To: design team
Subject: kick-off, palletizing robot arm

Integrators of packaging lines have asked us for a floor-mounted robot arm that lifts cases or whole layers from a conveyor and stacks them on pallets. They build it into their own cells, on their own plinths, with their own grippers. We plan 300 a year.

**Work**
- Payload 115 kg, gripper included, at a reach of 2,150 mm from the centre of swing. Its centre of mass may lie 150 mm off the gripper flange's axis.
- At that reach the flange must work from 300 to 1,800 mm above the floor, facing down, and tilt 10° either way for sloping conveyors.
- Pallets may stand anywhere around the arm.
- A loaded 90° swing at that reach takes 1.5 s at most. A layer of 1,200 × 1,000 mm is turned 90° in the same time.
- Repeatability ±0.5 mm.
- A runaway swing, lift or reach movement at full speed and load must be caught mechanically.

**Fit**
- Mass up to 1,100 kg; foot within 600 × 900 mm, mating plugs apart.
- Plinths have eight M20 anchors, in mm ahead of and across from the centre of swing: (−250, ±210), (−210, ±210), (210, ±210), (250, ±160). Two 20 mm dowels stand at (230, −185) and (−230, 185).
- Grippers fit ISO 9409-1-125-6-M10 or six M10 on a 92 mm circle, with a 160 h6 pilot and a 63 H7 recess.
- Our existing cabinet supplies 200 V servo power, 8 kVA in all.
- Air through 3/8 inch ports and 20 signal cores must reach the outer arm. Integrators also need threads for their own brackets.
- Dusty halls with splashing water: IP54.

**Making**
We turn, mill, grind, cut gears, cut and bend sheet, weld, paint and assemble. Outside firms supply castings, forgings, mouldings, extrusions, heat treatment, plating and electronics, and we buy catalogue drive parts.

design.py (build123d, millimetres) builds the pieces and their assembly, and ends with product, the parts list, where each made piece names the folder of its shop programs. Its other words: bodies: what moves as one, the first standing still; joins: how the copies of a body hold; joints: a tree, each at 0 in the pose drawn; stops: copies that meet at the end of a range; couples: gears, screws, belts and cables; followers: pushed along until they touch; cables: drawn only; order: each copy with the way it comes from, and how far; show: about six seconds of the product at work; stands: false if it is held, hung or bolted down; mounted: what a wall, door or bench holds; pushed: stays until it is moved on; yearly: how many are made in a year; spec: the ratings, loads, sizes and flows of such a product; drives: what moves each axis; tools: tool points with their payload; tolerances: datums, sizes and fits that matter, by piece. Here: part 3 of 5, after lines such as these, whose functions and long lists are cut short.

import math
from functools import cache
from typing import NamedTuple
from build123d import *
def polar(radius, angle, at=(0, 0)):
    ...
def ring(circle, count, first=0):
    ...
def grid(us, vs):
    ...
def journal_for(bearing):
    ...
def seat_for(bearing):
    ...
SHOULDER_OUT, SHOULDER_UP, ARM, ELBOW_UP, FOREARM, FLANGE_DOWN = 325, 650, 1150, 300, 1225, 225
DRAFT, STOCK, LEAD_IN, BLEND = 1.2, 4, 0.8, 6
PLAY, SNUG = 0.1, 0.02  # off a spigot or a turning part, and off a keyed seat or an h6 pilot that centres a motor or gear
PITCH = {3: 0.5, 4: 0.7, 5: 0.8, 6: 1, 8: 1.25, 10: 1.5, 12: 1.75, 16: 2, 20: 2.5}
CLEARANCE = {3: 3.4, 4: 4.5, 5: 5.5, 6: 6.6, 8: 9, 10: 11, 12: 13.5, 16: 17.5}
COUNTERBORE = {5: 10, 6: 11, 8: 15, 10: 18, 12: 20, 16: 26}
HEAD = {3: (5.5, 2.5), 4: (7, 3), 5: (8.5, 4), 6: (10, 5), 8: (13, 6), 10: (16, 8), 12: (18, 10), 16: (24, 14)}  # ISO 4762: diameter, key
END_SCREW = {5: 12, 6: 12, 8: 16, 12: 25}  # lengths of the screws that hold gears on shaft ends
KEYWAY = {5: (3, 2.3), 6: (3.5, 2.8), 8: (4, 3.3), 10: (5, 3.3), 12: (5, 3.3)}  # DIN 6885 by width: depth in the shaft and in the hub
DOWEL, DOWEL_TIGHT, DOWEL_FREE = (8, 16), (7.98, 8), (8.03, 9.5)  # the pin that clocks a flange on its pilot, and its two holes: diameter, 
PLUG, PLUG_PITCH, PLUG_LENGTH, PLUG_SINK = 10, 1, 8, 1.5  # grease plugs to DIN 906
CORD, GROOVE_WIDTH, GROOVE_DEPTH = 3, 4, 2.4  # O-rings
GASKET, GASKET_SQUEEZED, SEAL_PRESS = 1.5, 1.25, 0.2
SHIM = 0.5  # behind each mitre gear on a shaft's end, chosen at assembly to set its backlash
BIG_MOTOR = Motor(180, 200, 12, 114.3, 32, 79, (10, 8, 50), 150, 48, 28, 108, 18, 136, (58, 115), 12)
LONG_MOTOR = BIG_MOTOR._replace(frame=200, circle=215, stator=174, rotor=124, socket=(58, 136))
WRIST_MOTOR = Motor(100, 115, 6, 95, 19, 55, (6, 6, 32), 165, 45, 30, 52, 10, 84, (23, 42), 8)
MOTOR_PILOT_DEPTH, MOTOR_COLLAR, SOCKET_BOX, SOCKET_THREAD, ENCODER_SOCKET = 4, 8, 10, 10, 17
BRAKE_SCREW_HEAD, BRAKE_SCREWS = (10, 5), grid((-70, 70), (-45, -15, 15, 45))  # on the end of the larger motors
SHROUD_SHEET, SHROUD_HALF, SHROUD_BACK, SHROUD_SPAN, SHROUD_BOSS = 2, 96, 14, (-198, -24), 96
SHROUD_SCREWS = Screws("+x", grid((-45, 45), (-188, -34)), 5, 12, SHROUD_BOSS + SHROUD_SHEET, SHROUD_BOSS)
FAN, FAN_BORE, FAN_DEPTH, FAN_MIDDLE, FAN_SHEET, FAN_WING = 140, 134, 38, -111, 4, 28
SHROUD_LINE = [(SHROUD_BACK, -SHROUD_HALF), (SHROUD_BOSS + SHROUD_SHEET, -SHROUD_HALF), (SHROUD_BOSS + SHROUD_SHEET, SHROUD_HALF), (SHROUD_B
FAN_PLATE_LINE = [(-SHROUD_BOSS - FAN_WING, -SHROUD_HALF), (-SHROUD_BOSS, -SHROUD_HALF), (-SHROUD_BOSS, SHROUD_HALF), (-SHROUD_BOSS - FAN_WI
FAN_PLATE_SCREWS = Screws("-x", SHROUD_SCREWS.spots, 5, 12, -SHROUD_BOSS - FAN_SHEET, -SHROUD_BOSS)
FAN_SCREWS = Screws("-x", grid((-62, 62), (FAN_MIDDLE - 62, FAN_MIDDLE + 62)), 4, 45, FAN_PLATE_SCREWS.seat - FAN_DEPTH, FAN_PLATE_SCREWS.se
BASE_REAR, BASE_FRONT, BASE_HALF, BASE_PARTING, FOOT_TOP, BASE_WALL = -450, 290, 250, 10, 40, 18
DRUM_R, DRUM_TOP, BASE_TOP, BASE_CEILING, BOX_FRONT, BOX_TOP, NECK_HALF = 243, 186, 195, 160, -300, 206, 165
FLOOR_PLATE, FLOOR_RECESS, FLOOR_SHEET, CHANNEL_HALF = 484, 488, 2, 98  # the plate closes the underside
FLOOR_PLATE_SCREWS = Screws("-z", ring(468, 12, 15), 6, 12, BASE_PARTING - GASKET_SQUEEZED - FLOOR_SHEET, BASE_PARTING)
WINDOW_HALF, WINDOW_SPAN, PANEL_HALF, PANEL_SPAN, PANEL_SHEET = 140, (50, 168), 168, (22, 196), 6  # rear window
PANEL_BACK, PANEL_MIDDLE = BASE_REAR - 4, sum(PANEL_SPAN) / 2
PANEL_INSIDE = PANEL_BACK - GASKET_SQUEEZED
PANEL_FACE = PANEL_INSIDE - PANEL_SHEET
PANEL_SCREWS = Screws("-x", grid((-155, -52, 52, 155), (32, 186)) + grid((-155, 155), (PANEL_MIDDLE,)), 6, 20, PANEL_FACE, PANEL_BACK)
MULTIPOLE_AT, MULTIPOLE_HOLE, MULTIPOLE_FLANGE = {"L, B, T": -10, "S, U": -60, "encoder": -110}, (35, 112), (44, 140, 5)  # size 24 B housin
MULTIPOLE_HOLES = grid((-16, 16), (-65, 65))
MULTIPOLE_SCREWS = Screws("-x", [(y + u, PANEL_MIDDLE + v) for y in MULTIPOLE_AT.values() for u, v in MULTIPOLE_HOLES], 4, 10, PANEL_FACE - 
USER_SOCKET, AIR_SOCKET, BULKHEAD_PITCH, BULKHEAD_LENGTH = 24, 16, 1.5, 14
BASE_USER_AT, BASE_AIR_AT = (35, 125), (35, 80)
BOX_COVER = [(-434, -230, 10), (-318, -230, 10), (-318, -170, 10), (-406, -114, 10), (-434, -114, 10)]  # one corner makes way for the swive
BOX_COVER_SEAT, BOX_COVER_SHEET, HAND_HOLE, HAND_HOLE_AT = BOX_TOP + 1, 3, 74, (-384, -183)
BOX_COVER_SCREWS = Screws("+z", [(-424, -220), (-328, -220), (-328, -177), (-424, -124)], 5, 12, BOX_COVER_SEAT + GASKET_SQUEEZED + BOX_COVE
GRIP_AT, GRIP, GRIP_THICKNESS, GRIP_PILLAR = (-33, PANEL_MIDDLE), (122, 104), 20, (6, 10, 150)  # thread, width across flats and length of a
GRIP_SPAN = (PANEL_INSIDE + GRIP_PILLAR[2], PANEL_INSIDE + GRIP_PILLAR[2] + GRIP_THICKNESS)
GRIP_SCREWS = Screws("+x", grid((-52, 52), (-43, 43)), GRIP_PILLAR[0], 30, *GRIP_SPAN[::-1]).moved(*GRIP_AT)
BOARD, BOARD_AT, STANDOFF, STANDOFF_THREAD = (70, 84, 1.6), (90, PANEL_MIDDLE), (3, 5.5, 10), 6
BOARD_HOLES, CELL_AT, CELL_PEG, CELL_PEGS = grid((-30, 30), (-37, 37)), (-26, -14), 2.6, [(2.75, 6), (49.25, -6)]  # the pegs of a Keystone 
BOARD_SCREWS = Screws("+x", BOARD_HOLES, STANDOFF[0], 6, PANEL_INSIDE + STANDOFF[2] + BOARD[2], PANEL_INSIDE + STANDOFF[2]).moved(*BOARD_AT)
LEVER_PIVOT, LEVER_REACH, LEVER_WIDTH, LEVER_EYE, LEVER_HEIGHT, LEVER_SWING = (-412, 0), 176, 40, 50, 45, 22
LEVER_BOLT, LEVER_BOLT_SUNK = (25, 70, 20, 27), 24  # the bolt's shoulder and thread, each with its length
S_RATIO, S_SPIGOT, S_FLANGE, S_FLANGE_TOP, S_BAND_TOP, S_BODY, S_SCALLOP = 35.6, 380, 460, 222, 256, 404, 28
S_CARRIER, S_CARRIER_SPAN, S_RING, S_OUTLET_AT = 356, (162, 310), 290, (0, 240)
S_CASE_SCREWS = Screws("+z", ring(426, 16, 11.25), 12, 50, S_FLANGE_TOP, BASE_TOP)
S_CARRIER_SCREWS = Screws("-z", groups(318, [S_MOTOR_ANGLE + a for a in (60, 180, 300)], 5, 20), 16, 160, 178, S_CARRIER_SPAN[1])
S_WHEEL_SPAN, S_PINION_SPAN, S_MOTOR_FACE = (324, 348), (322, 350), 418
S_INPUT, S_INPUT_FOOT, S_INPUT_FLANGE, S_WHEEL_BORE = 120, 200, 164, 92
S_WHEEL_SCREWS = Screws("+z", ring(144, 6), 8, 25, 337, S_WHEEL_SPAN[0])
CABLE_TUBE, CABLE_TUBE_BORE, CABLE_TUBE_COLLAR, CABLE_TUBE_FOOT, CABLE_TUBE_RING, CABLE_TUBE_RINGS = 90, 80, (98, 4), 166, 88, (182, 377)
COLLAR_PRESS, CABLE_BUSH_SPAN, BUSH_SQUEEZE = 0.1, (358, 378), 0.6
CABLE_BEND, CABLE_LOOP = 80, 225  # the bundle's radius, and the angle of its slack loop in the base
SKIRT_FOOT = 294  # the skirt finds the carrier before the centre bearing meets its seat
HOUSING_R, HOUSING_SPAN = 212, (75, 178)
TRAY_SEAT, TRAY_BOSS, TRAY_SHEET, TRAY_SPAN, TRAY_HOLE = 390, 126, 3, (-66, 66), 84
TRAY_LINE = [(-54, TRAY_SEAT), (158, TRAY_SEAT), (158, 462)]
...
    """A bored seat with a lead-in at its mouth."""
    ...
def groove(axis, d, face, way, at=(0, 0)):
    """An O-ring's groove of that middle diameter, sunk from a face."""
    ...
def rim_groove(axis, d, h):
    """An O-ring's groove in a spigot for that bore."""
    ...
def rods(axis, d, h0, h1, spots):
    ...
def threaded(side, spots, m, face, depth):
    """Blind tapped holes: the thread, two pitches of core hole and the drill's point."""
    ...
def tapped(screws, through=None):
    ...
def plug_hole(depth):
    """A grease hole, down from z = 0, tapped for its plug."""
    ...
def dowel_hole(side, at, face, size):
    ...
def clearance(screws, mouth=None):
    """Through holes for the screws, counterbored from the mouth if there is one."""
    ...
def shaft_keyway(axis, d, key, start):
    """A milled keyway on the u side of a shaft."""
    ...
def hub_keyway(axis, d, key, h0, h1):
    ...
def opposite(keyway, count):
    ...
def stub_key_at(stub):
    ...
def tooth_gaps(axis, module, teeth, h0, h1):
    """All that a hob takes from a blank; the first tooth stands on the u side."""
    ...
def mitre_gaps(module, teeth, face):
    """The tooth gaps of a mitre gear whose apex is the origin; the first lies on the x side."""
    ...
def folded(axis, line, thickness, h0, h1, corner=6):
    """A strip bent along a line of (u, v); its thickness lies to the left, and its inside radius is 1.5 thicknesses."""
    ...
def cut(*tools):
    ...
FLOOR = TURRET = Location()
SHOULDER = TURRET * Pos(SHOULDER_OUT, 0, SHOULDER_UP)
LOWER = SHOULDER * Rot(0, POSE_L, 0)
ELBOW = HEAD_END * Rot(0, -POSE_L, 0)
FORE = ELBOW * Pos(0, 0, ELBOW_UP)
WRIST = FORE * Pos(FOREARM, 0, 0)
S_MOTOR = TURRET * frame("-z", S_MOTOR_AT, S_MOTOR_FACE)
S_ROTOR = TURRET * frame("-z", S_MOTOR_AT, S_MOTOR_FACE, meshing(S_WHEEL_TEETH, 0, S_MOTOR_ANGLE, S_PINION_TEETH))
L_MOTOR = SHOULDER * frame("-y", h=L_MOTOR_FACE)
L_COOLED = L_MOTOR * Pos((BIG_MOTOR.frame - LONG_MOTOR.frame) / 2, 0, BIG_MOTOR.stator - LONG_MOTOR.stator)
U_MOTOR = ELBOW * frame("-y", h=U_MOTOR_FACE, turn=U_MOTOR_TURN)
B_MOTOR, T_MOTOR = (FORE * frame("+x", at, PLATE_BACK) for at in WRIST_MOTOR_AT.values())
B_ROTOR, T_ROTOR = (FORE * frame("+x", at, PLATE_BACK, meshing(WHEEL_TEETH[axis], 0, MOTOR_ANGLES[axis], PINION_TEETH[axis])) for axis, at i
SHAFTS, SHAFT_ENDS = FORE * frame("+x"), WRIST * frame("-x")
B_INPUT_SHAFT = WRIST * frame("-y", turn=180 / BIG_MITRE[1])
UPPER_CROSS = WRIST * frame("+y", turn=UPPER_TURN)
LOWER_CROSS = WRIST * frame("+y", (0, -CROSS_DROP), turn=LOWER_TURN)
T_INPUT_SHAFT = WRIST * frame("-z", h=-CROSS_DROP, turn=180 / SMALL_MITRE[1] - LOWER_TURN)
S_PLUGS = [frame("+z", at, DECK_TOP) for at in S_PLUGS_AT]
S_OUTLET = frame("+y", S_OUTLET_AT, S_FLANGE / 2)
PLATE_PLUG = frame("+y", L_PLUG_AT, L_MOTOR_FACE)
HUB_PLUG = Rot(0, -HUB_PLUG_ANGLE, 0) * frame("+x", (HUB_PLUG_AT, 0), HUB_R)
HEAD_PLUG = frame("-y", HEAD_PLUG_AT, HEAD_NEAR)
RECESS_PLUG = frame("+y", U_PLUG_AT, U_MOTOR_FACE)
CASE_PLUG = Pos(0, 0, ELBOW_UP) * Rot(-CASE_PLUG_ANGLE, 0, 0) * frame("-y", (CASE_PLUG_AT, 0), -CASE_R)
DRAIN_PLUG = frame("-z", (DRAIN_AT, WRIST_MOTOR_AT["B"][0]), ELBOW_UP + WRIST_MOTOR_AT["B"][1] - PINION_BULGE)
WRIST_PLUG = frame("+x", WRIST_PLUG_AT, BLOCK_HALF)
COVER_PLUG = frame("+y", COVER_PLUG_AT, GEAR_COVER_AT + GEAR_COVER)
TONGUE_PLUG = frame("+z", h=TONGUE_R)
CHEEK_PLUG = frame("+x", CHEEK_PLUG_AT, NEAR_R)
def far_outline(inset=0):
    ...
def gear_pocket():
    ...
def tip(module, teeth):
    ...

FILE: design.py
def spacer(bearing, outside, start, end):
    bore = bearing[0] + 0.2
    with BuildPart() as sleeve:
        revolve(section("z", [(bore, start, 0.3), (outside, start, 0.3), (outside, end, 0.3), (bore, end, 0.3)]), Axis.Z)
    return sleeve.part


def make_bearing_spacer():
    return spacer(CROSS_BEARING, SPACER, CROSS_BEARINGS_AT[0] + CROSS_BEARING[2], CROSS_BEARINGS_AT[1])


def make_shaft_spacer():
    """The mitre gear's screw clamps it and the shim against the shaft's bearing."""
    return spacer(SHAFT_BEARING, SHAFT_SPACER[0], SHAFT_CLIP_AT, SHAFT_SHOULDERS[1])


def cheek_gear(teeth, keys):
    (start, end), outside, bore = CHEEK_GEAR_SPAN, tip(MODULE, teeth), CROSS_BEARING[0]
    with BuildPart() as gear:
        revolve(section("z", [(bore, CROSS_CLIP_AT, 0.3), (SPACER + 1, CROSS_CLIP_AT), (SPACER + 1, CROSS_CLIP_AT + 3), (SPACER + 10, start), (outside, start, 0.8), (outside, end, 0.8), (42, end, 0.5), (42, CROSS_END), (bore, CROSS_END)]), Axis.Z)
        cut(tooth_gaps("z", MODULE, teeth, start, end), opposite(hub_keyway("z", bore, CROSS_KEY, CROSS_CLIP_AT, CROSS_END), keys))
    return gear.part


def make_upper_cheek_gear():
    return cheek_gear(UPPER_TEETH, UPPER_STUB.keys)


def make_lower_cheek_gear():
    return cheek_gear(LOWER_TEETH, LOWER_STUB.keys)


# Turned and milled pieces, each in its link's own frame


def make_motor_plate():
    """Closes the shoulder reducer, whose screws hold it too."""
    floor, joint, spigot = L_MOTOR_FACE - MOTOR_PILOT_DEPTH, L_FLANGE_SPAN[1], L_PLATE_PILOT - SNUG
    with BuildPart() as plate:
        revolve(section("y", [(INPUT_HOLE, L_PLATE_FOOT, 0.5), (spigot, L_PLATE_FOOT, LEAD_IN), (spigot, joint), (L_FLANGE, joint, LEAD_IN), (L_FLANGE, L_MOTOR_FACE, 1), (BIG_MOTOR.pilot, L_MOTOR_FACE, LEAD_IN),
                              (BIG_MOTOR.pilot, floor), (INPUT_SEAL[1], floor, LEAD_IN), (INPUT_SEAL[1], L_SEAL_AT), (INPUT_HOLE, L_SEAL_AT)]), Axis.Y)
        cut(clearance(L_CASE_SCREWS), tapped(L_MOTOR_SCREWS), PLATE_PLUG * plug_hole(L_MOTOR_FACE - L_PLATE_FOOT + 1))
    return plate.part


def make_adapter():
    joint, nose, pilot = BELL_SPAN[1], FRONT_BEARING[1] - PLAY, ADAPTER_PILOT - PLAY
    mouth, floor = FRONT_BEARING_AT - 1.5, TUBE_SEALS_AT[1]
    with BuildPart() as adapter:
        revolve(section("x", [(ADAPTER_BORE + 32, joint - ADAPTER_SPIGOT), (pilot, joint - ADAPTER_SPIGOT, LEAD_IN), (pilot, joint), (BELL, joint, 1), (BELL, joint + ADAPTER_FLANGE, 4), (ADAPTER_BOSS, joint + ADAPTER_FLANGE),
                              (ADAPTER_BOSS, ADAPTER_FRONT, 1), (nose, ADAPTER_FRONT), (nose, FRONT_BEARING_AT - PLAY, LEAD_IN), (ADAPTER_BORE, FRONT_BEARING_AT - PLAY),
                              (ADAPTER_BORE, mouth), (TUBE_SEAL[1], mouth, LEAD_IN), (TUBE_SEAL[1], floor), (TUBE_SEAL_LIP, floor), (TUBE_SEAL_LIP, floor - 5), (ADAPTER_BORE, floor - 12), (ADAPTER_BORE, joint + 30)]), Axis.X)
        cut(groove("x", ADAPTER_RINGS[0], joint, 1), groove("x", ADAPTER_RINGS[1], ADAPTER_FRONT, -1))
        cut(clearance(ADAPTER_SCREWS, ADAPTER_FRONT + 1), tapped(TONGUE_SCREWS.moved(dh=FOREARM)))
        cut(dowel_hole("-x", ADAPTER_DOWEL_AT, joint, DOWEL_FREE), dowel_hole("+x", TONGUE_DOWEL_AT, ADAPTER_FRONT, DOWEL_TIGHT))
    return adapter.part


def make_pitch_hub():
    journal, bore, start, collar = journal_for(HUB_BEARING), seat_for(CROSS_BEARING), CROSS_BEARINGS_AT[0], HUB_BEARING_AT + HUB_BEARING[2]
    with BuildPart() as hub:
        revolve(section("y", [(CROSS_LIP, start - 3), (HUB_SPIGOT - PLAY, start - 3, LEAD_IN), (HUB_SPIGOT - PLAY, TONGUE_HALF), (journal, TONGUE_HALF, 1.5), (journal, collar), (journal + 5, collar), (journal + 5, HUB_END, 0.5),
                              (bore, HUB_END, LEAD_IN), (bore, start), (CROSS_LIP, start)]), Axis.Y)
        cut(rod("y", CROSS_GROOVE[0], CROSS_CLIP_AT, CROSS_CLIP_AT + CROSS_GROOVE[1]), clearance(HUB_SCREWS, HUB_END + 1))
    return hub.part


def make_pitch_cover():
    brim, spigot, inside = NEAR_FACE - COVER_RIM, B_RECESS - PLAY, COVER_FACE + COVER_WALL
    with BuildPart() as cover:
        revolve(section("y", [(0, COVER_FACE), (COVER_FLAT, COVER_FACE), (COVER_CONE, brim), (2 * NEAR_R, brim, 1.5), (2 * NEAR_R, NEAR_FACE, 0.5), (spigot, NEAR_FACE), (spigot, NEAR_FACE + 3, LEAD_IN),
                              (spigot - 6, NEAR_FACE + 3), (spigot - 6, brim + 3), (COVER_FLAT - 10, inside), (0, inside)]), Axis.Y)
        cut(groove("y", COVER_RING, NEAR_FACE, -1), clearance(COVER_SCREWS, brim - 6))
    return cover.part


def make_gear_cover():
    with BuildPart() as cover:
        extrude(outline("y", far_outline(), GEAR_COVER_AT), GEAR_COVER, dir=(0, 1, 0))
        chamfer(rim(cover.part, "y", GEAR_COVER_AT + GEAR_COVER), 2)
        cut(clearance(GEAR_COVER_SCREWS, GEAR_COVER_AT + GEAR_COVER + 1), COVER_PLUG * plug_hole(GEAR_COVER + 5))
    return cover.part


def make_tool_flange():
    face, step = -FLANGE_DOWN, FLANGE_STEP - FLANGE_DOWN
    with BuildPart() as flange:
        revolve(section("z", [(0, step), (FLANGE_RECESS, step), (FLANGE_RECESS, face, LEAD_IN), (FLANGE_PILOT, face, LEAD_IN), (FLANGE_PILOT, step), (FLANGE, step, 0.5), (FLANGE, FLANGE_TOP, 0.5),
                              (T_CARRIER, FLANGE_TOP, LEAD_IN), (T_CARRIER, T_CARRIER_END), (0, T_CARRIER_END)]), Axis.Z)
        cut(threaded("-z", TOOL_HOLES, TOOL_THREAD, face, TOOL_THREAD_DEPTH), [rod("z", d, face, step + 0.6, at) for d, spots in TOOL_DOWELS.items() for at in spots])
        cut(clearance(FLANGE_SCREWS, face - 1), rods("z", FLANGE_NOTCH, face, FLANGE_TOP, FLANGE_NOTCHES), dowel_hole("+z", FLANGE_DOWEL_AT, T_CARRIER_END, DOWEL_TIGHT))
    return flange.part


def lever_outline():
    """A round eye that runs out into a blade."""
    half, eye, run_out, tip = LEVER_WIDTH / 2, LEVER_EYE / 2, 30, 6
    neck = math.sqrt((eye + run_out) ** 2 - (half + run_out) ** 2) + 5
    return [(0, 0, eye), (neck, -half - run_out, -run_out), (LEVER_REACH - tip, tip - half, tip), (LEVER_REACH - tip, half - tip, tip), (neck, half + run_out, -run_out)]


def make_stop_lever():
    """The turret's dog swings it against a damper, so that the swivel stops just past half a turn each way."""
    with BuildPart() as lever:
        extrude(outline("z", lever_outline(), 0), LEVER_HEIGHT, dir=(0, 0, 1))
        cut(seat("z", LEVER_BOLT[0], LEVER_HEIGHT, -1))
    return lever.part


def make_cable_grip():
    with BuildPart() as grip:
        extrude(outline("x", centred(GRIP_AT, GRIP, 9), GRIP_SPAN[0]), GRIP_THICKNESS, dir=(1, 0, 0))
        cut(seat("x", CABLE_TUBE_BORE, GRIP_SPAN[1], GRIP_SPAN[0] - 1, GRIP_AT), clearance(GRIP_SCREWS))
    return grip.part


def make_guide_post():
    with BuildPart() as post:
        extrude(outline("y", centred(POST_AT, POST_FOOT, 6), PAD_FACE), POST_FLANGE, dir=(0, -1, 0))
        extrude(outline("y", centred(POST_AT, POST_STEM, 6), PAD_FACE), PAD_FACE - POST_END, dir=(0, -1, 0))
        cut(clearance(POST_SCREWS), tapped(GUIDE_SCREWS))
    return post.part


def make_guide_block():
    with BuildPart() as spacer:
        extrude(outline("y", centred(POST_AT, POST_STEM, 6), POST_END), POST_END - GUIDE_FACE - GUIDE_SHEET, dir=(0, -1, 0))
        cut(clearance(GUIDE_SCREWS))
    return spacer.part


# Sheet metal and gaskets


def make_floor_plate():
    with BuildPart() as plate:
        extrude(outline("z", [(0, 0, FLOOR_PLATE / 2)], FLOOR_PLATE_SCREWS.seat), FLOOR_SHEET, dir=(0, 0, 1))
        cut(clearance(FLOOR_PLATE_SCREWS))
    return plate.part


def make_floor_gasket():
    with BuildPart() as gasket:
        extrude(outline("z", [(0, 0, FLOOR_PLATE / 2)], BASE_PARTING), GASKET, dir=(0, 0, -1))
        cut(rod("z", 2 * (DRUM_R - BASE_WALL), 0, BASE_PARTING), clearance(FLOOR_PLATE_SCREWS))
    return gasket.part


def make_connector_plate():
    with BuildPart() as plate:
        extrude(outline("x", oblong((-PANEL_HALF, PANEL_HALF), PANEL_SPAN, 12), PANEL_FACE), PANEL_SHEET, dir=(1, 0, 0))
        cut([prism("x", centred((y, PANEL_MIDDLE), MULTIPOLE_HOLE, 3), PANEL_FACE, PANEL_INSIDE) for y in MULTIPOLE_AT.values()], tapped(MULTIPOLE_SCREWS, PANEL_INSIDE))
        cut(rod("x", USER_SOCKET, PANEL_FACE, PANEL_INSIDE, BASE_USER_AT), rod("x", AIR_SOCKET, PANEL_FACE, PANEL_INSIDE, BASE_AIR_AT))
        cut(clearance(PANEL_SCREWS), *[rods("x", screws.m, PANEL_FACE, PANEL_INSIDE, screws.spots) for screws in (BOARD_SCREWS, GRIP_SCREWS)], rod("x", EARTH_SCREW.m, PANEL_FACE, PANEL_INSIDE, PANEL_EARTH_AT))
    return plate.part


def make_connector_gasket():
    with BuildPart() as gasket:
        extrude(outline("x", oblong((-PANEL_HALF, PANEL_HALF), PANEL_SPAN, 12), PANEL_BACK), GASKET, dir=(-1, 0, 0))
        cut(prism("x", oblong((-WINDOW_HALF, WINDOW_HALF), WINDOW_SPAN, 14), PANEL_FACE, PANEL_BACK), clearance(PANEL_SCREWS), rod("x", CLEARANCE[EARTH_SCREW.m], PANEL_FACE, PANEL_BACK, PANEL_EARTH_AT))
    return gasket.part


def make_gear_gasket():
    with BuildPart() as gasket:
        extrude(outline("y", far_outline(), FAR_FACE), GASKET, dir=(0, 1, 0))
        cut(prism("y", gear_pocket(), FAR_FACE, FAR_FACE + GASKET), clearance(GEAR_COVER_SCREWS))
    return gasket.part


def make_box_cover():
    with BuildPart() as cover:
        extrude(outline("z", filleted(BOX_COVER), BOX_COVER_SCREWS.seat), BOX_COVER_SHEET, dir=(0, 0, -1))
        cut(clearance(BOX_COVER_SCREWS))
    return cover.part


def make_box_gasket():
    with BuildPart() as gasket:
        extrude(outline("z", filleted(BOX_COVER), BOX_COVER_SEAT), GASKET, dir=(0, 0, 1))
        cut(rod("z", HAND_HOLE, BOX_COVER_SEAT, BOX_COVER_SEAT + GASKET, HAND_HOLE_AT), clearance(BOX_COVER_SCREWS))
    return gasket.part


def make_web_cover():
    with BuildPart() as cover:
        extrude(outline("y", [(*WEB_COVER_AT, WEB_COVER / 2)], WEB_COVER_SEAT), WEB_COVER_SHEET, dir=(0, -1, 0))
        cut(clearance(WEB_COVER_SCREWS))
    return cover.part


def make_user_plate():
    low, high = USER_PANEL_SEAT, USER_PANEL_SEAT + USER_SHEET
    with BuildPart() as plate:
        extrude(outline("y", [(*at, USER_PANEL_R) for at in USER_PANEL_AT], low), USER_SHEET, dir=(0, 1, 0))
        cut(clearance(USER_PANEL_SCREWS), rod("y", USER_SOCKET, low, high, ELBOW_USER_AT), rod("y", AIR_SOCKET, low, high, ELBOW_AIR_AT))
    return plate.part


def make_motor_shroud():
    with BuildPart() as shroud:
        add(folded("z", SHROUD_LINE, SHROUD_SHEET, *SHROUD_SPAN))
        cut(clearance(SHROUD_SCREWS))
    return shroud.part


def make_fan_plate():
    back = -SHROUD_BOSS - FAN_SHEET
    with BuildPart() as plate:
        add(folded("z", FAN_PLATE_LINE, FAN_SHEET, *SHROUD_SPAN))
        cut(rod("x", FAN_BORE, back, -SHROUD_BOSS, (0, FAN_MIDDLE)), clearance(FAN_PLATE_SCREWS), tapped(FAN_SCREWS, -SHROUD_BOSS))
    return plate.part


def make_cable_tray():
    with BuildPart() as tray:
        add(folded("y", TRAY_LINE, TRAY_SHEET, *TRAY_SPAN, 20))
        cut(rod("z", TRAY_HOLE, TRAY_SEAT, TRAY_SEAT + TRAY_SHEET), clearance(TRAY_SCREWS), clearance(JUNCTION_SCREWS))
    return tray.part


def make_side_bracket():
    with BuildPart() as bracket:
        add(folded("x", SIDE_LINE, SIDE_SHEET, *SIDE_SPAN))
        extrude(outline("y", filleted(SIDE_OUTLINE), SIDE_WALL), SIDE_INSIDE - SIDE_WALL, dir=(0, 1, 0), mode=Mode.INTERSECT)
        cut(clearance(SIDE_SCREWS), clearance(TURRET_EARTH_SCREW))
        cut(*[rods("y", d, SIDE_WALL, SIDE_WALL + SIDE_SHEET, spots) for d, spots in ((CLAMP_SCREWS.m, FOOT_CLAMP_HOLES), (SIDE_TIE_HOLE, SIDE_TIE_HOLES))])
    return bracket.part


def make_harness_guide():
    with BuildPart() as guide:
        extrude(outline("y", oblong((HARNESS_AT[0] - GUIDE_HALF, HARNESS_AT[0] + GUIDE_HALF), GUIDE_SPAN, 8), GUIDE_FACE), GUIDE_SHEET, dir=(0, 1, 0))
        cut(clearance(GUIDE_SCREWS), rods("y", CLAMP_SCREWS.m, GUIDE_FACE, GUIDE_FACE + GUIDE_SHEET, GUIDE_CLAMP_HOLES))
    return guide.part


def make_elbow_bracket():
    with BuildPart() as bracket:
        add(folded("x", BRACKET_LINE, BRACKET_SHEET, BRACKET_REAR - 10, 150))
        extrude(outline("y", filleted(BRACKET_OUTLINE), GUIDE_FACE), LEDGE_END - GUIDE_FACE, dir=(0, 1, 0), mode=Mode.INTERSECT)
        cut(clearance(BRACKET_SCREWS), prism("y", centred(BRACKET_WINDOW_AT, BRACKET_WINDOW, 24), LEDGE_END - BRACKET_SHEET, LEDGE_END))
        cut(rods("y", CLAMP_SCREWS.m, GUIDE_FACE, GUIDE_FACE + BRACKET_SHEET, BRACKET_CLAMP_HOLES), rod("y", EARTH_SCREW.m, LEDGE_END - BRACKET_SHEET, LEDGE_END, ELBOW_EARTH_AT))
    return bracket.part


def make_battery_board():
    """Keeps the encoders' turn counts alive while the cabinet is off."""
    with BuildPart() as board:
        with BuildSketch():
            RectangleRounded(BOARD[0], BOARD[1], 2)
            with Locations(BOARD_HOLES):
                Circle(1.6, mode=Mode.SUBTRACT)
            with Locations(CELL_AT), Locations(CELL_PEGS):
                Circle(CELL_PEG / 2, mode=Mode.SUBTRACT)
        extrude(amount=BOARD[2])
    return board.part


# Bought: servo motors, from the flange with z along the shaft


def motor_body(motor, top, bottom):
    """The square frame, with its corners hollowed for the flange screws."""
    half, way = motor.frame / 2 - 2, HEAD[motor.m][0] / 2 + 3
    corners = [prism("z", [(*at, way), (*polar(motor.frame, angle), 3 * way)], top, bottom) for angle, at in zip((45, 135, 225, 315), ring(motor.circle, 4, 45))]
    return prism("z", centred((0, 0), (2 * half, 2 * half), motor.frame / 8), top, bottom, 0, 2).cut(*corners)


def shroud_bosses(motor, row, shift):
    """Tapped bosses on two sides of the larger motors."""
    if motor.frame >= BIG_MOTOR.frame:
        for screws in shroud_rows(motor, row, shift):
            add(rods("x", 14, screws.joint, screws.joint + screws.way * 12, screws.spots))
            cut(tapped(screws))


def shroud_rows(motor, row, shift):
    return [screws._replace(spots=screws.spots[row::2]).moved(0, shift, screws.way * (BIG_MOTOR.frame - motor.frame) / 2) for screws in (SHROUD_SCREWS, FAN_PLATE_SCREWS)]


def power_socket(motor):
    """Its place across and along the motor, and the height of its thread's root."""
    return (-motor.frame / 8, -motor.socket[1]), motor.frame / 2 - 2 + SOCKET_BOX


def encoder_socket(motor):
    return (0, -motor.encoder / 2), motor.frame / 8 + 25


def make_stator(motor):
    (at, root), thread = power_socket(motor), motor.socket[0]
    with BuildPart() as stator:
        extrude(outline("z", centred((0, 0), (motor.frame, motor.frame), motor.frame / 9), 0), motor.flange, dir=(0, 0, -1))
        revolve(section("z", [(0, 0), (motor.pilot - SNUG, 0), (motor.pilot - SNUG, MOTOR_PILOT_DEPTH - PLAY, 0.5), (0, MOTOR_PILOT_DEPTH - PLAY)]), Axis.Z)
        add(motor_body(motor, -motor.flange, -motor.stator))
        add([prism("y", centred(at, (thread + 12, thread + 12), 4), root - SOCKET_BOX - 8, root), rod("y", thread, root, root + SOCKET_THREAD, at)])
        shroud_bosses(motor, 1, BIG_MOTOR.stator - motor.stator)
        cut(rod("z", motor.shaft + 8 + PLAY, 5, -motor.stator), rod("z", motor.rotor + 2, -motor.flange - 12, 16 - motor.stator))
        cut(rods("z", CLEARANCE[motor.m], 0, -motor.flange, ring(motor.circle, 4, 45)), groove("z", motor.seal, MOTOR_PILOT_DEPTH - PLAY if motor.seal < motor.pilot else 0, -1))
    return stator.part


def make_rotor(motor):
    collar, front, back, end = motor.shaft + 8, -motor.flange - 12 - PLAY, 16 + PLAY - motor.stator, -motor.stator - motor.brake - motor.encoder + 10
    with BuildPart() as rotor:
        revolve(section("z", [(0, motor.reach), (motor.shaft - SNUG, motor.reach, 1), (motor.shaft - SNUG, MOTOR_COLLAR), (collar, MOTOR_COLLAR), (collar, front), (motor.rotor, front), (motor.rotor, back),
                              (collar, back), (collar, 1 - motor.stator), (motor.shaft, 1 - motor.stator), (motor.shaft, end), (0, end)]), Axis.Z)
        cut(shaft_keyway("z", motor.shaft, motor.key, motor_key_at(motor)), threaded("+z", [(0, 0)], motor.screw, motor.reach, END_SCREW[motor.screw]))
    return rotor.part


def motor_key_at(motor):
    return motor.reach - motor.key[2] - 5


def make_brake(motor):
    with BuildPart() as brake:
        add(motor_body(motor, 0, -motor.brake))
        shroud_bosses(motor, 0, BIG_MOTOR.stator)
        if motor.frame >= BIG_MOTOR.frame:
            add(rods("z", BRAKE_SCREW_HEAD[0], -motor.brake, -motor.brake - BRAKE_SCREW_HEAD[1], BRAKE_SCREWS))
        cut(rod("z", motor.shaft + 1, 0, -motor.brake))
    return brake.part


def make_encoder(motor):
    at, root = encoder_socket(motor)
    with BuildPart() as encoder:
        add(prism("z", centred((0, 0), (2 * root, 2 * root), root / 2), 0, -motor.encoder, 0, 5))
        add(rod("y", ENCODER_SOCKET, root - 5, root + SOCKET_THREAD, at))
        cut(rod("z", motor.shaft + 1, 0, 9 - motor.encoder))
    return encoder.part


def plug_outlet(thread):
    """Where the cable leaves an angled plug, along its x."""
    return (1.3 * thread, 0, SOCKET_THREAD + 3 + thread / 2)


def make_angled_plug(thread):
    length, _, height = plug_outlet(thread)
    with BuildPart() as plug:
        revolve(section("z", [(thread, 0), (thread + 7, 0, 1), (thread + 7, SOCKET_THREAD + 3, 1), (0.9 * thread, SOCKET_THREAD + 3), (0.9 * thread, height + 0.45 * thread, thread / 6), (0, height + 0.45 * thread),
                              (0, SOCKET_THREAD + 1), (thread, SOCKET_THREAD + 1)]), Axis.Z)
        add(spun("x", [(0, 0), (0.7 * thread, 0), (0.7 * thread, 0.8 * length), (0.8 * thread, 0.8 * length), (0.8 * thread, length, 1), (0, length)], (0, height)))
    return plug.part

def make_fan():
    """With its finger guard."""
    face, at = FAN_PLATE_SCREWS.seat, (0, FAN_MIDDLE)
    back = face - FAN_DEPTH
    with BuildPart() as fan:
        extrude(outline("x", centred(at, (FAN, FAN), 6), face), FAN_DEPTH, dir=(-1, 0, 0))
        cut(rod("x", FAN_BORE, face, back, at), clearance(FAN_SCREWS))
        add([rod("x", 48, face - 2, back, at), *[spun("x", [(d, back), (d + 4, back), (d + 4, back + 2), (d, back + 2)], at) for d in range(62, FAN_BORE - 8, 18)]])
        add([frame("x", at, back, turn) * block((-FAN_BORE / 2 - 1, FAN_BORE / 2 + 1), (-2, 2), (0, 3)) for turn in (45, 135)])
        add([frame("x", at, face - 17, 360 * k / 7) * Rot(35, 0, 0) * block((20, 63), (-13, 13), (-0.8, 0.8)) for k in range(7)])
    return fan.part


# Bought: cycloidal reducers, each a case, a carrier and an input


def races(kind, play=0):
    """The two main bearings, as ridges of the carrier that run in the case."""
    axis, d, depth, rows = MAIN_BEARINGS[kind]
    return [spun(axis, [(d - 2, h - depth - 1 - play), (d + 2 * (depth + play), h), (d - 2, h + depth + 1 + play)]) for h in rows]


def make_swivel_case():
    top, bore = SKIRT_FOOT - 3, S_CARRIER + PLAY
    with BuildPart() as case:
        revolve(section("z", [(bore, BASE_TOP - 25), (S_SPIGOT - PLAY, BASE_TOP - 25, 1), (S_SPIGOT - PLAY, BASE_TOP), (S_FLANGE, BASE_TOP, 2), (S_FLANGE, S_BAND_TOP, 6), (S_BODY, S_BAND_TOP + 6), (S_BODY, top, 4), (bore, top)]), Axis.Z)
        cut([prism("z", [(x, y, S_SCALLOP / 2), (1.2 * x, 1.2 * y, S_SCALLOP / 2 + 4)], S_FLANGE_TOP, top) for x, y in S_CASE_SCREWS.spots], clearance(S_CASE_SCREWS), races("S", PLAY))
        cut(S_OUTLET * plug_hole((S_FLANGE - S_CARRIER) / 2 + 1))
    return case.part


def make_swivel_carrier():
    low, high = S_CARRIER_SPAN
    with BuildPart() as carrier:
        revolve(section("z", [(CABLE_TUBE, low), (S_CARRIER - 2, low, 2), (S_CARRIER - PLAY, low + 10), (S_CARRIER - PLAY, high, LEAD_IN), (S_INPUT + PLAY, high), (S_INPUT + PLAY, S_INPUT_FOOT - PLAY), (CABLE_TUBE, S_INPUT_FOOT - PLAY, 1.5)]), Axis.Z)
        add(races("S"))
        cut(clearance(S_CARRIER_SCREWS, low - 1), groove("z", S_RING, high, -1))
    return carrier.part


def make_swivel_input():
    low, high = S_CARRIER_SPAN[1] + PLAY, S_WHEEL_SPAN[0]
    with BuildPart() as sleeve:
        revolve(section("z", [(S_WHEEL_BORE, S_INPUT_FOOT), (S_INPUT, S_INPUT_FOOT), (S_INPUT, low), (S_INPUT_FLANGE, low), (S_INPUT_FLANGE, high), (S_INPUT - PLAY, high), (S_INPUT - PLAY, high + 3, 0.5), (S_WHEEL_BORE, high + 3)]), Axis.Z)
        cut(tapped(S_WHEEL_SCREWS, low))
    return sleeve.part


def make_input_gear(end):
    """Of the shoulder and elbow reducers, measured from the motor's flange."""
    motor, sleeve = BIG_MOTOR, INPUT_SEAL[0]
    with BuildPart() as gear:
        revolve(section("z", [(motor.shaft, MOTOR_COLLAR, 0.5), (sleeve, MOTOR_COLLAR, 1), (sleeve, INPUT_SLEEVE_END - INPUT_CONE[1]), (INPUT_CONE[0], INPUT_SLEEVE_END), (INPUT_GEAR, INPUT_SLEEVE_END),
                              (INPUT_GEAR, end, 1), (0, end), (0, motor.reach + 3), (motor.shaft, motor.reach + 3)]), Axis.Z)
        cut(hub_keyway("z", motor.shaft, motor.key, MOTOR_COLLAR, motor.reach), clearance(DRAW_BOLT, end + 1))
    return gear.part


def make_shoulder_case():
    (near, far), bore, spigot, start = L_FLANGE_SPAN, L_CARRIER + PLAY, L_SPIGOT - PLAY, HOUSING_SPAN[0] - 1
    with BuildPart() as case:
        revolve(section("y", [(bore, start), (spigot, start, 1), (spigot, near), (L_FLANGE, near, 1), (L_FLANGE, far, 1), (L_PLATE_PILOT, far, LEAD_IN), (L_PLATE_PILOT, L_PLATE_FOOT - 1), (bore, L_PLATE_FOOT - 1)]), Axis.Y)
        cut(clearance(L_CASE_SCREWS), groove("y", L_CASE_RING, far, -1), races("L", PLAY))
    return case.part


def make_shoulder_carrier():
    (near, far), step = L_CARRIER_SPAN, L_MOTOR_FACE - INPUT_SLEEVE_END - INPUT_GAP
    nose = near - HUB_SEAT + 2
    with BuildPart() as carrier:
        revolve(section("y", [(INPUT_GEAR + PLAY, nose), (L_PILOT - PLAY, nose, 1), (L_PILOT - PLAY, near), (L_CARRIER - PLAY, near, 1), (L_CARRIER - PLAY, far, 1), (INPUT_SEAL[0] + PLAY, far),
                              (INPUT_SEAL[0] + PLAY, step), (INPUT_GEAR + PLAY, step)]), Axis.Y)
        add(races("L"))
        cut(tapped(L_CARRIER_SCREWS), groove("y", L_CARRIER_RING, near, 1))
    return carrier.part


def make_elbow_case():
    (near, far), bore, start, end = U_FLANGE_SPAN, U_CARRIER + PLAY, U_CARRIER_SPAN[0] + 7, U_SEAT_FLOOR - PLAY
    with BuildPart() as case:
        revolve(section("y", [(bore, start), (U_SPIGOT, start, 1), (U_SPIGOT, near), (U_FLANGE, near, 1), (U_FLANGE, far, 1), (U_SPIGOT - SNUG, far), (U_SPIGOT - SNUG, end, LEAD_IN), (bore, end)]), Axis.Y)
        cut(clearance(U_CASE_SCREWS), groove("y", U_RING, end, -1), races("U", PLAY))
    return case.part


def make_elbow_carrier():
    (near, far), step = U_CARRIER_SPAN, U_MOTOR_FACE - INPUT_SLEEVE_END - INPUT_GAP
    with BuildPart() as carrier:
        revolve(section("y", [(INPUT_GEAR + PLAY, near), (U_CARRIER - PLAY, near, LEAD_IN), (U_CARRIER - PLAY, far, 1), (INPUT_SEAL[0] + PLAY, far), (INPUT_SEAL[0] + PLAY, step), (INPUT_GEAR + PLAY, step)]), Axis.Y)
        add(races("U"))
        cut(tapped(U_CARRIER_SCREWS), groove("y", U_CARRIER_RING, near, 1))
    return carrier.part


def make_pitch_case():
    (near, far), bore, end = B_FLANGE_SPAN, B_CARRIER + PLAY, B_CARRIER_BACK - PLAY
    with BuildPart() as case:
        revolve(section("y", [(bore, end), (0, end), (0, end - 4), (B_SPIGOT - 4, end - 4, 1), (B_SPIGOT - 4, near), (B_FLANGE, near, 0.5), (B_FLANGE, far, 0.5), (B_SPIGOT - PLAY, far), (B_SPIGOT - PLAY, -CHEEK_GAP, LEAD_IN), (bore, -CHEEK_GAP)]), Axis.Y)
        cut(clearance(B_CASE_SCREWS), rods("y", COUNTERBORE[B_CARRIER_SCREWS.m], end, end - 4, B_CARRIER_SCREWS.spots), races("B", PLAY))
        cut(rim_groove("y", B_SPIGOT, B_CASE_RING_AT))
    return case.part


def make_pitch_carrier():
    face, pilot, bore, floor = -TONGUE_HALF, TONGUE_ROOM - PLAY, B_INPUT + PLAY, -PITCH_STUB.span[1] - 1
    with BuildPart() as carrier:
        revolve(section("y", [(bore, B_CARRIER_BACK), (B_CARRIER - PLAY, B_CARRIER_BACK, 1), (B_CARRIER - PLAY, face, 0.5), (pilot, face), (pilot, face + 4, 0.5), (pilot - 14, face + 4), (pilot - 14, face),
                              (B_MITRE_HUB + 4, face), (B_MITRE_HUB + 4, floor), (bore, floor)]), Axis.Y)
        add(races("B"))
        cut(clearance(B_CARRIER_SCREWS, B_CARRIER_BACK - 1), groove("y", B_RING, face, -1))
    return carrier.part


def make_wrist_input(stub, end):
    """Of the pitch and roll reducers, measured from the apex of its mitre gear."""
    start, shoulder = stub.span[0] + END_GAP, stub.span[1]
    with BuildPart() as shaft:
        revolve(section("z", [(0, start), (stub.d - SNUG, start, 0.5), (stub.d - SNUG, shoulder), (B_INPUT, shoulder, 0.5), (B_INPUT, end), (0, end)]), Axis.Z)
        cut(shaft_keyway("z", stub.d, stub.key, stub_key_at(stub)), threaded("-z", [(0, 0)], stub.screw, start, END_SCREW[stub.screw]))
    return shaft.part


def make_roll_case():
    under, bore, inner = BLOCK_BOTTOM - T_PLATE, T_CARRIER + PLAY, B_INPUT + PLAY
    with BuildPart() as case:
        extrude(outline("z", centred((0, 0), (2 * BLOCK_HALF, 2 * BLOCK_SIDE), 4), BLOCK_BOTTOM), T_PLATE, dir=(0, 0, -1))
        revolve(section("z", [(0, BLOCK_BOTTOM + 4), (T_SPIGOT - PLAY, BLOCK_BOTTOM + 4, 0.5), (T_SPIGOT - PLAY, under), (T_BODY, under), (T_BODY, T_BODY_END, 1), (0, T_BODY_END)]), Axis.Z)
        cut(rod("z", bore, under + PLAY, T_BODY_END), rod("z", inner, under, BLOCK_BOTTOM + 5), rods("z", 12, T_BODY_END, T_BODY_END + 18, ring(T_BODY - 2, 6)))
        cut(clearance(T_CASE_SCREWS), groove("z", T_RING, BLOCK_BOTTOM, -1), races("T", PLAY))
    return case.part


def make_roll_carrier():
    top, floor = BLOCK_BOTTOM - T_PLATE, T_BODY_END + 7 - PLAY
    with BuildPart() as carrier:
        revolve(section("z", [(0, T_CARRIER_END), (T_CARRIER - PLAY, T_CARRIER_END, 0.5), (T_CARRIER - PLAY, top), (B_INPUT + PLAY, top), (B_INPUT + PLAY, floor), (0, floor)]), Axis.Z)
        add(races("T"))
        cut(tapped(FLANGE_SCREWS), dowel_hole("-z", FLANGE_DOWEL_AT, T_CARRIER_END, DOWEL_FREE))
    return carrier.part


# Bought: mitre gears, bearings, seals and fasteners


def make_mitre_gear(size, bore, hub, span, key, keys=1):
    """Its apex is the origin; span is from the floor of its front recess to the back of its hub."""
    (module, teeth, face), (front, back) = size, span
    pitch, slant = module * teeth / 2, module / math.sqrt(2)
    toe = 1 - face / (pitch * math.sqrt(2))
    heel = [(2 * (pitch + k * slant), pitch - k * slant) for k in (1, -2)]
    recess = max(bore + 7, heel[1][0] * toe - 4)
    with BuildPart() as gear:
        revolve(section("z", [(bore, front), (recess, front), *[(d * toe, h * toe) for d, h in heel[::-1]], *heel, (hub, heel[1][1] + 1), (hub, back - 2), (bore + 9, back), (bore, back, 0.5)]), Axis.Z)
        cut(mitre_gaps(*size), opposite(hub_keyway("z", bore, key, front - 5, back), keys))
        if key == TUBE_KEY:
            cut(rod("y", SET_SCREW[0], 0, hub, (0, SET_SCREW_AT)))
    return gear.part


def make_stub_mitre(size, hub, stub):
    return make_mitre_gear(size, stub.d, hub, (stub.span[0], stub.span[1] - SHIM), stub.key, stub.keys)


def make_shim(stub):
    return make_washer(stub.d + PLAY, SHIM_OUTSIDE[stub], SHIM)


def make_bearing_ring(size, outer):
    """The outer ring is drawn with its shields and its balls, which run in the inner ring's groove."""
    bore, outside, width = size
    race, depth = bore + (outside - bore) * 0.32 + PLAY * outer, (outside - bore) * 0.05
    back = outside if outer else bore
    with BuildPart() as bearing:
        revolve(section("z", [(back, 0, 0.3), (race, 0, 0.3), (race, width / 2 - depth), (race - 2 * depth, width / 2), (race, width / 2 + depth), (race, width, 0.3), (back, width, 0.3)]), Axis.Z)
    return bearing.part


def make_needle_bearing():
    bore, outside, width = NEEDLE
    with BuildPart() as bearing:
        revolve(section("z", [(bore + 2 * SNUG, 0), (outside, 0, 0.5), (outside, width, 0.5), (bore + 2 * SNUG, width)]), Axis.Z)
    return bearing.part


def make_shaft_seal(size):
    """Its lip is drawn into the shaft that it presses on."""
    bore, outside, width = size[0], size[1] + SEAL_PRESS, size[2]
    step, wall = min(1, (size[1] - bore) / 15), width / 4
    with BuildPart() as seal:
        revolve(section("z", [(bore + 2 * step, 0), (outside, 0, wall / 4), (outside, width), (outside - 4 * step, width), (outside - 4 * step, wall), (bore + 5 * step, wall), (bore + 5 * step, width - wall / 2),
                              (bore + 2 * step, width - wall / 2), (bore - 0.4, width - 1.5 * wall), (bore + 2 * step, wall)]), Axis.Z)
    return seal.part


def make_o_ring(d):
    with BuildPart() as cord:
        Torus(d / 2, CORD / 2)
    return cord.part


def make_circlip(groove_d, outward, thickness=CIRCLIP, width=4):
    """Outward on a shaft, inward in a bore; the gap lies on the -x side."""
    way = 1 if outward else -1
    with BuildPart() as clip:
        with BuildSketch():
            Circle(groove_d / 2 + width * outward)
            Circle(groove_d / 2 - width * (not outward), mode=Mode.SUBTRACT)
            with Locations((-groove_d / 2 - way * 2, 0)):
                Rectangle(10, 6, mode=Mode.SUBTRACT)
        extrude(amount=thickness)
    return clip.part


def make_key(key):
    width, height, length = key
    with BuildPart() as piece:
        with BuildSketch():
            SlotOverall(length, width)
        extrude(amount=height)
        chamfer(rim(piece.part, "z", 0) + rim(piece.part, "z", height), 0.5 if width > 8 else 0.3)
    return piece.part


@cache
def make_cap_screw(m, length):
    head, key = HEAD[m]
    with BuildPart() as screw:
        revolve(section("z", [(0, -length), (m, -length, m * 0.075), (m, 0), (head, 0), (head, m, m / 10), (0, m)]), Axis.Z)
        cut(hexagon(key, 0.45 * m, m))
    return screw.part


def make_headless(d, length, key):
    """A set screw or a grease plug, down from its top face."""
    with BuildPart() as screw:
        revolve(section("z", [(0, -length), (d, -length, 0.6), (d, 0), (0, 0)]), Axis.Z)
        cut(hexagon(key, -4, 0))
    return screw.part


def make_washer(bore, outside, thickness):
    with BuildPart() as washer:
        revolve(section("z", [(bore, 0), (outside, 0), (outside, thickness), (bore, thickness)]), Axis.Z)
    return washer.part


def make_shoulder_screw():
    shoulder, length, thread, reach = LEVER_BOLT
    with BuildPart() as screw:
        revolve(section("z", [(0, -reach), (thread, -reach, 1), (thread, 0), (shoulder - 2 * SNUG, 0, 0.6), (shoulder - 2 * SNUG, length), (36, length), (36, length + 16, 1.5), (0, length + 16)]), Axis.Z)
        cut(hexagon(12, length + 8, length + 16))
    return screw.part


def make_pin(d, length):
    with BuildPart() as pin:
        revolve(section("z", [(0, 0), (d, 0, d / 10), (d, length, d / 10), (0, length)]), Axis.Z)
    return pin.part


def make_standoff(m, flats, length):
    pitch, down = PITCH[m], (Align.CENTER, Align.CENTER, Align.MAX)
    with BuildPart() as standoff:
        Cylinder(0.59 * flats, length, align=(Align.CENTER, Align.CENTER, Align.MIN))
        chamfer(standoff.edges().filter_by(GeomType.CIRCLE), 0.08 * flats)
        with BuildSketch():
            RegularPolygon(flats / 2, 6, major_radius=False, rotation=30)
        extrude(amount=length, mode=Mode.INTERSECT)
        with Locations((0, 0, length)):
            Cylinder(m / 2, 2 * m, align=down, mode=Mode.SUBTRACT)
        Cylinder(m / 2 - 0.65 * pitch, 1.5 * pitch, align=down)  # undercut
        with Locations((0, 0, -1.5 * pitch)):
            Cylinder(m / 2, STANDOFF_THREAD - 1.5 * pitch, align=down)
        chamfer(standoff.edges().group_by(Axis.Z)[0], 0.6 * pitch)
    return standoff.part


# Bought: stops, connectors and harness fittings


def make_buffer(damper):
    """Its crushing tube and urethane cap are drawn as one body."""
    d, height, thread, stud, *_ = damper
    with BuildPart() as buffer:
        revolve(section("z", [(0, -stud), (thread, -stud, 0.6), (thread, 0), (d, 0), (d, height, 2), (0, height)]), Axis.Z)
    return buffer.part


def make_multipole():
    """A panel housing with its keyed insert; z points out of the panel."""
    width, height, thickness = MULTIPOLE_FLANGE
    with BuildPart() as housing:
        extrude(outline("z", centred((0, 0), (width, height), 4), 0), thickness, dir=(0, 0, 1))
        extrude(outline("z", centred((0, 0), (width - 1, 118), 5), thickness), 24, dir=(0, 0, 1))
        extrude(outline("z", centred((0, 0), [size - 1 for size in MULTIPOLE_HOLE], 3), 0), 20, dir=(0, 0, -1))
        cut(prism("z", centred((0, 0), MULTIPOLE_HOLE, 3), 14, 30), rods("z", CLEARANCE[MULTIPOLE_SCREWS.m], 0, thickness, MULTIPOLE_HOLES))
        cut(rods("z", 4, 6, 14, grid((-9, 0, 9), range(-45, 46, 10))), block((12, 18), (48, 54), (6, 14)))
    return housing.part


def make_bulkhead(thread):
    """A capped socket that screws into a panel."""
    with BuildPart() as socket:
        revolve(section("z", [(0, -BULKHEAD_LENGTH), (thread, -BULKHEAD_LENGTH, 1), (thread, 6), (thread + 3, 6), (thread + 3, 20, 2), (0, 20)]), Axis.Z)
        add(hexagon(thread + 6, 0, 6))
    return socket.part


def gland(lead):
    """Where it stands on the junction, with z out of the wall."""
    _, side, at = JUNCTION_LEADS[lead]
    return frame(side, at, JUNCTION["xy".index(side[1])][0])


def make_junction():
    """With its glands."""
    xs, ys, zs = JUNCTION
    with BuildPart() as junction:
        add(prism("x", oblong(ys, zs, 4), *xs[::-1], 0, 2))
        for lead, (d, *_) in JUNCTION_LEADS.items():
            flats, length = GLAND[d]
            add([gland(lead) * hexagon(flats, 0, 0.7 * length), gland(lead) * spun("z", [(0, 0), (flats - 1, 0), (flats - 1, length, 2), (0, length)])])
        cut(tapped(JUNCTION_SCREWS))
    return junction.part


def make_saddle_clamp():
    """It stands on y = 0 round a harness that runs along z."""
    r, middle, ear = HARNESS / 2, HARNESS_AT[1] - GUIDE_FACE, GUIDE_HALF
    with BuildPart() as clamp:
        add(prism("z", [(0, middle, r + CLAMP_STRIP), (0, 0, r + CLAMP_STRIP)], -CLAMP_WIDTH / 2, CLAMP_WIDTH / 2))
        add(prism("y", centred((0, 0), (2 * ear, CLAMP_WIDTH), 6), 0, -CLAMP_STRIP))
        cut(prism("z", [(0, middle, r), (0, 0, r)], -CLAMP_WIDTH, CLAMP_WIDTH), block((-ear, ear), (0, HARNESS), (-CLAMP_WIDTH, CLAMP_WIDTH)), clearance(CLAMP_SCREWS))
    return clamp.part


def make_bush(axis, bore, span, ways, at=(0, 0), squeeze=BUSH_SQUEEZE):
    """Grips cables where they pass a tube or wall, and keeps dirt out."""
    (start, end), outside = span, bore + squeeze
    with BuildPart() as bush:
        add(spun(axis, [(0, start), (outside, start, 1), (outside, end, 1), (0, end)], at))
        for d, way in ways:
            cut(rod(axis, d, start, end, way))
    return bush.part


def make_earth_lug():
    """Its wire leaves along x."""
    (width, thickness), r = LUG_PALM, LUG_TUBE / 2
    with BuildPart() as lug:
        extrude(outline("z", [(0, 0, width / 2), (width - 1, 0, r)], 0), thickness, dir=(0, 0, 1))
        add(rod("x", LUG_TUBE, LUG_END - 8, LUG_END, (0, r)))
        cut(rod("z", 6.4, 0, thickness))
    return lug.part


def make_cable_tie(sheet):
    """Drawn tight round the harness and the strip that it lies on, whose face is y = 0."""
    width, thickness = TIE
    bundle = [(-GUIDE_HALF, sheet, 0), (-GUIDE_HALF, 0, 0), (0, HARNESS_AT[1] - GUIDE_FACE, HARNESS / 2), (GUIDE_HALF, 0, 0), (GUIDE_HALF, sheet, 0)]
    with BuildPart() as tie:
        extrude(Face(belt("z", bundle, 0, -thickness), [belt("z", bundle, 0)]), width, dir=(0, 0, 1))
    return tie.part


# Placing


def placed(link, screws):
    return [link * frame(screws.side, at, screws.seat) for at in screws.spots]


def keyed(shaft, d, key, start):
    return shaft * Pos(d / 2 - KEYWAY[key[0]][0], 0, start + key[2] / 2) * Rot(0, 90, 0)


def stub_keys(shaft, stub, start=None):
    return [keyed(shaft * Rot(0, 0, 180 * k), stub.d, stub.key, start or stub_key_at(stub)) for k in range(stub.keys)]


def in_groove(link, axis, face, way):
    return link * frame(axis, h=face + way * (GROOVE_DEPTH - CORD / 2))


def power_plug(at, motor, turn):
    return at * frame("+y", *power_socket(motor), turn)


def encoder_plug(at, motor, turn):
    return at * Pos(0, 0, -motor.stator - motor.brake) * frame("+y", *encoder_socket(motor), turn)


MAIN_MOTORS, WRIST_MOTORS, COOLED, CROSS_SHAFTS = (S_MOTOR, U_MOTOR), (B_MOTOR, T_MOTOR), (S_MOTOR, L_COOLED), (UPPER_CROSS, LOWER_CROSS)
POWER_PLUGS = [power_plug(S_MOTOR, BIG_MOTOR, 110), power_plug(L_MOTOR, LONG_MOTOR, 180), power_plug(U_MOTOR, BIG_MOTOR, 180)]
WRIST_PLUGS = [power_plug(at, WRIST_MOTOR, 270) for at in WRIST_MOTORS]
ENCODER_PLUGS = [encoder_plug(S_MOTOR, BIG_MOTOR, 0), encoder_plug(L_MOTOR, LONG_MOTOR, 180), encoder_plug(U_MOTOR, BIG_MOTOR, 180), encoder_plug(B_MOTOR, WRIST_MOTOR, 270), encoder_plug(T_MOTOR, WRIST_MOTOR, 270)]
MAIN_KEYS = [keyed(at, BIG_MOTOR.shaft, BIG_MOTOR.key, motor_key_at(BIG_MOTOR)) for at in (S_ROTOR, L_MOTOR, U_MOTOR)]
PINION_KEYS = [keyed(at, WRIST_MOTOR.shaft, WRIST_MOTOR.key, motor_key_at(WRIST_MOTOR)) for at in (B_ROTOR, T_ROTOR)] + stub_keys(B_INPUT_SHAFT, PITCH_STUB)
TUBE_KEYS = [keyed(SHAFTS, REAR_BEARING[0], TUBE_KEY, at) for at in TUBE_KEYS_AT]
CROSS_KEYS = [keyed(at, CROSS_BEARING[0], CROSS_KEY, CROSS_KEY_AT) for at in (UPPER_CROSS, UPPER_CROSS * Rot(0, 0, 180), LOWER_CROSS)]
UPPER_MITRES, LOWER_MITRES = (SHAFT_ENDS, UPPER_CROSS), (LOWER_CROSS, T_INPUT_SHAFT)
SHIMS = {kind: (stub, [at * Pos(0, 0, stub.span[1] - SHIM) for at in places]) for kind, stub, places in (("Upper", UPPER_STUB, UPPER_MITRES), ("Lower", LOWER_STUB, LOWER_MITRES), ("Pitch", PITCH_STUB, [B_INPUT_SHAFT]))}
# Two keys each for the roll wheel and the upper mitre gears, one for each lower mitre gear
STUB_KEYS = stub_keys(SHAFTS, UPPER_STUB, SHAFT_KEYS_AT[0]) + [key for stub, places in ((UPPER_STUB, UPPER_MITRES), (LOWER_STUB, LOWER_MITRES)) for at in places for key in stub_keys(at, stub)]
# The washers and screws on shaft ends: their thread, and where each washer lies
ENDS = {"Stub": (LOWER_STUB.screw, [at * frame("-z", h=STUB_SPAN[0]) for at in LOWER_MITRES]),
        "Upper stub": (UPPER_STUB.screw, [SHAFTS * frame("-z", h=SHAFT_SHOULDERS[0] - STUB_LENGTH), *[at * frame("-z", h=STUB_SPAN[0]) for at in UPPER_MITRES]]),
        "Gear": (8, [*[at * Pos(0, 0, CROSS_END) for at in CROSS_SHAFTS], *[at * Pos(0, 0, WRIST_MOTOR.reach + END_GAP) for at in (B_ROTOR, T_ROTOR)], B_INPUT_SHAFT * frame("-z", h=PITCH_STUB.span[0])]),
        "Pinion": (12, [S_ROTOR * Pos(0, 0, BIG_MOTOR.reach + END_GAP)])}
CROSS_BEARINGS = [at * Pos(0, 0, h) for at in CROSS_SHAFTS for h in CROSS_BEARINGS_AT]
CLAMPS = [*[LOWER * Pos(HARNESS_AT[0], GUIDE_FACE, z) for z in CLAMPS_AT], ELBOW * Pos(BRACKET_CLAMP_AT[0], GUIDE_FACE, BRACKET_CLAMP_AT[1]) * Rot(0, -BRACKET_CLAMP_TILT, 0),
          TURRET * Pos(FOOT_CLAMP_AT[0], SIDE_WALL + SIDE_SHEET, FOOT_CLAMP_AT[1]) * Rot(0, 90 - FOOT_CLAMP_RISE, 180)]
GREASE_PLUGS = [link * mouth * Pos(0, 0, -PLUG_SINK) for link, *mouths in ((TURRET, *S_PLUGS), (SHOULDER, PLATE_PLUG), (LOWER, HUB_PLUG, HEAD_PLUG), (ELBOW, RECESS_PLUG, CASE_PLUG, DRAIN_PLUG), (WRIST, WRIST_PLUG, COVER_PLUG),
                                                                         (FLOOR, S_OUTLET), (WRIST, TONGUE_PLUG, CHEEK_PLUG)) for mouth in mouths]
EARTH_LUGS = [frame("-x", PANEL_EARTH_AT, PANEL_FACE, 60), frame("+z", BASE_EARTH_AT, BOX_COVER_SEAT, 215), ELBOW * frame("+y", ELBOW_EARTH_AT, LEDGE_END, 180), TURRET * frame("+z", TURRET_EARTH_AT, SIDE_SCREWS.seat, 90)]
BOARD_PLACE = frame("+x", BOARD_AT, BOARD_SCREWS.joint)
USER_SOCKETS = [frame("-x", BASE_USER_AT, PANEL_FACE), ELBOW * frame("+y", ELBOW_USER_AT, USER_PANEL_SCREWS.seat)]
AIR_SOCKETS = [frame("-x", BASE_AIR_AT, PANEL_FACE), ELBOW * frame("+y", ELBOW_AIR_AT, USER_PANEL_SCREWS.seat)]
BUFFERS = [LOWER * frame("+x", BUFFER_AT, BUFFER_FACE), LOWER * frame("-x", TOP_BUFFER_AT, TOP_BUFFER_FACE)]
# Each dowel by the piece that it is pressed into, with z out of its hole
DOWELS = {"Elbow housing": FORE * frame("+x", FOREARM_DOWEL_AT, CASE_FRONT), "Forearm": FORE * frame("+x", ADAPTER_DOWEL_AT, BELL_SPAN[1]), "Adapter": FORE * frame("+x", TONGUE_DOWEL_AT, ADAPTER_FRONT),
          "Tool flange": WRIST * frame("+z", FLANGE_DOWEL_AT, T_CARRIER_END)}

CABLE_BUSHES = [TURRET * frame("z", h=CABLE_BUSH_SPAN[0], turn=CABLE_LOOP), frame("x", GRIP_AT, GRIP_SPAN[0])]
# The seals of the forearm's shafts look outward, toward the grease
SHAFT_SEALS, TUBE_SEALS = ([SHAFTS * frame("-z", h=rear + size[2]), SHAFTS * Pos(0, 0, front)] for (rear, front), size in ((SHAFT_SEALS_AT, SHAFT_SEAL), (TUBE_SEALS_AT, TUBE_SEAL)))
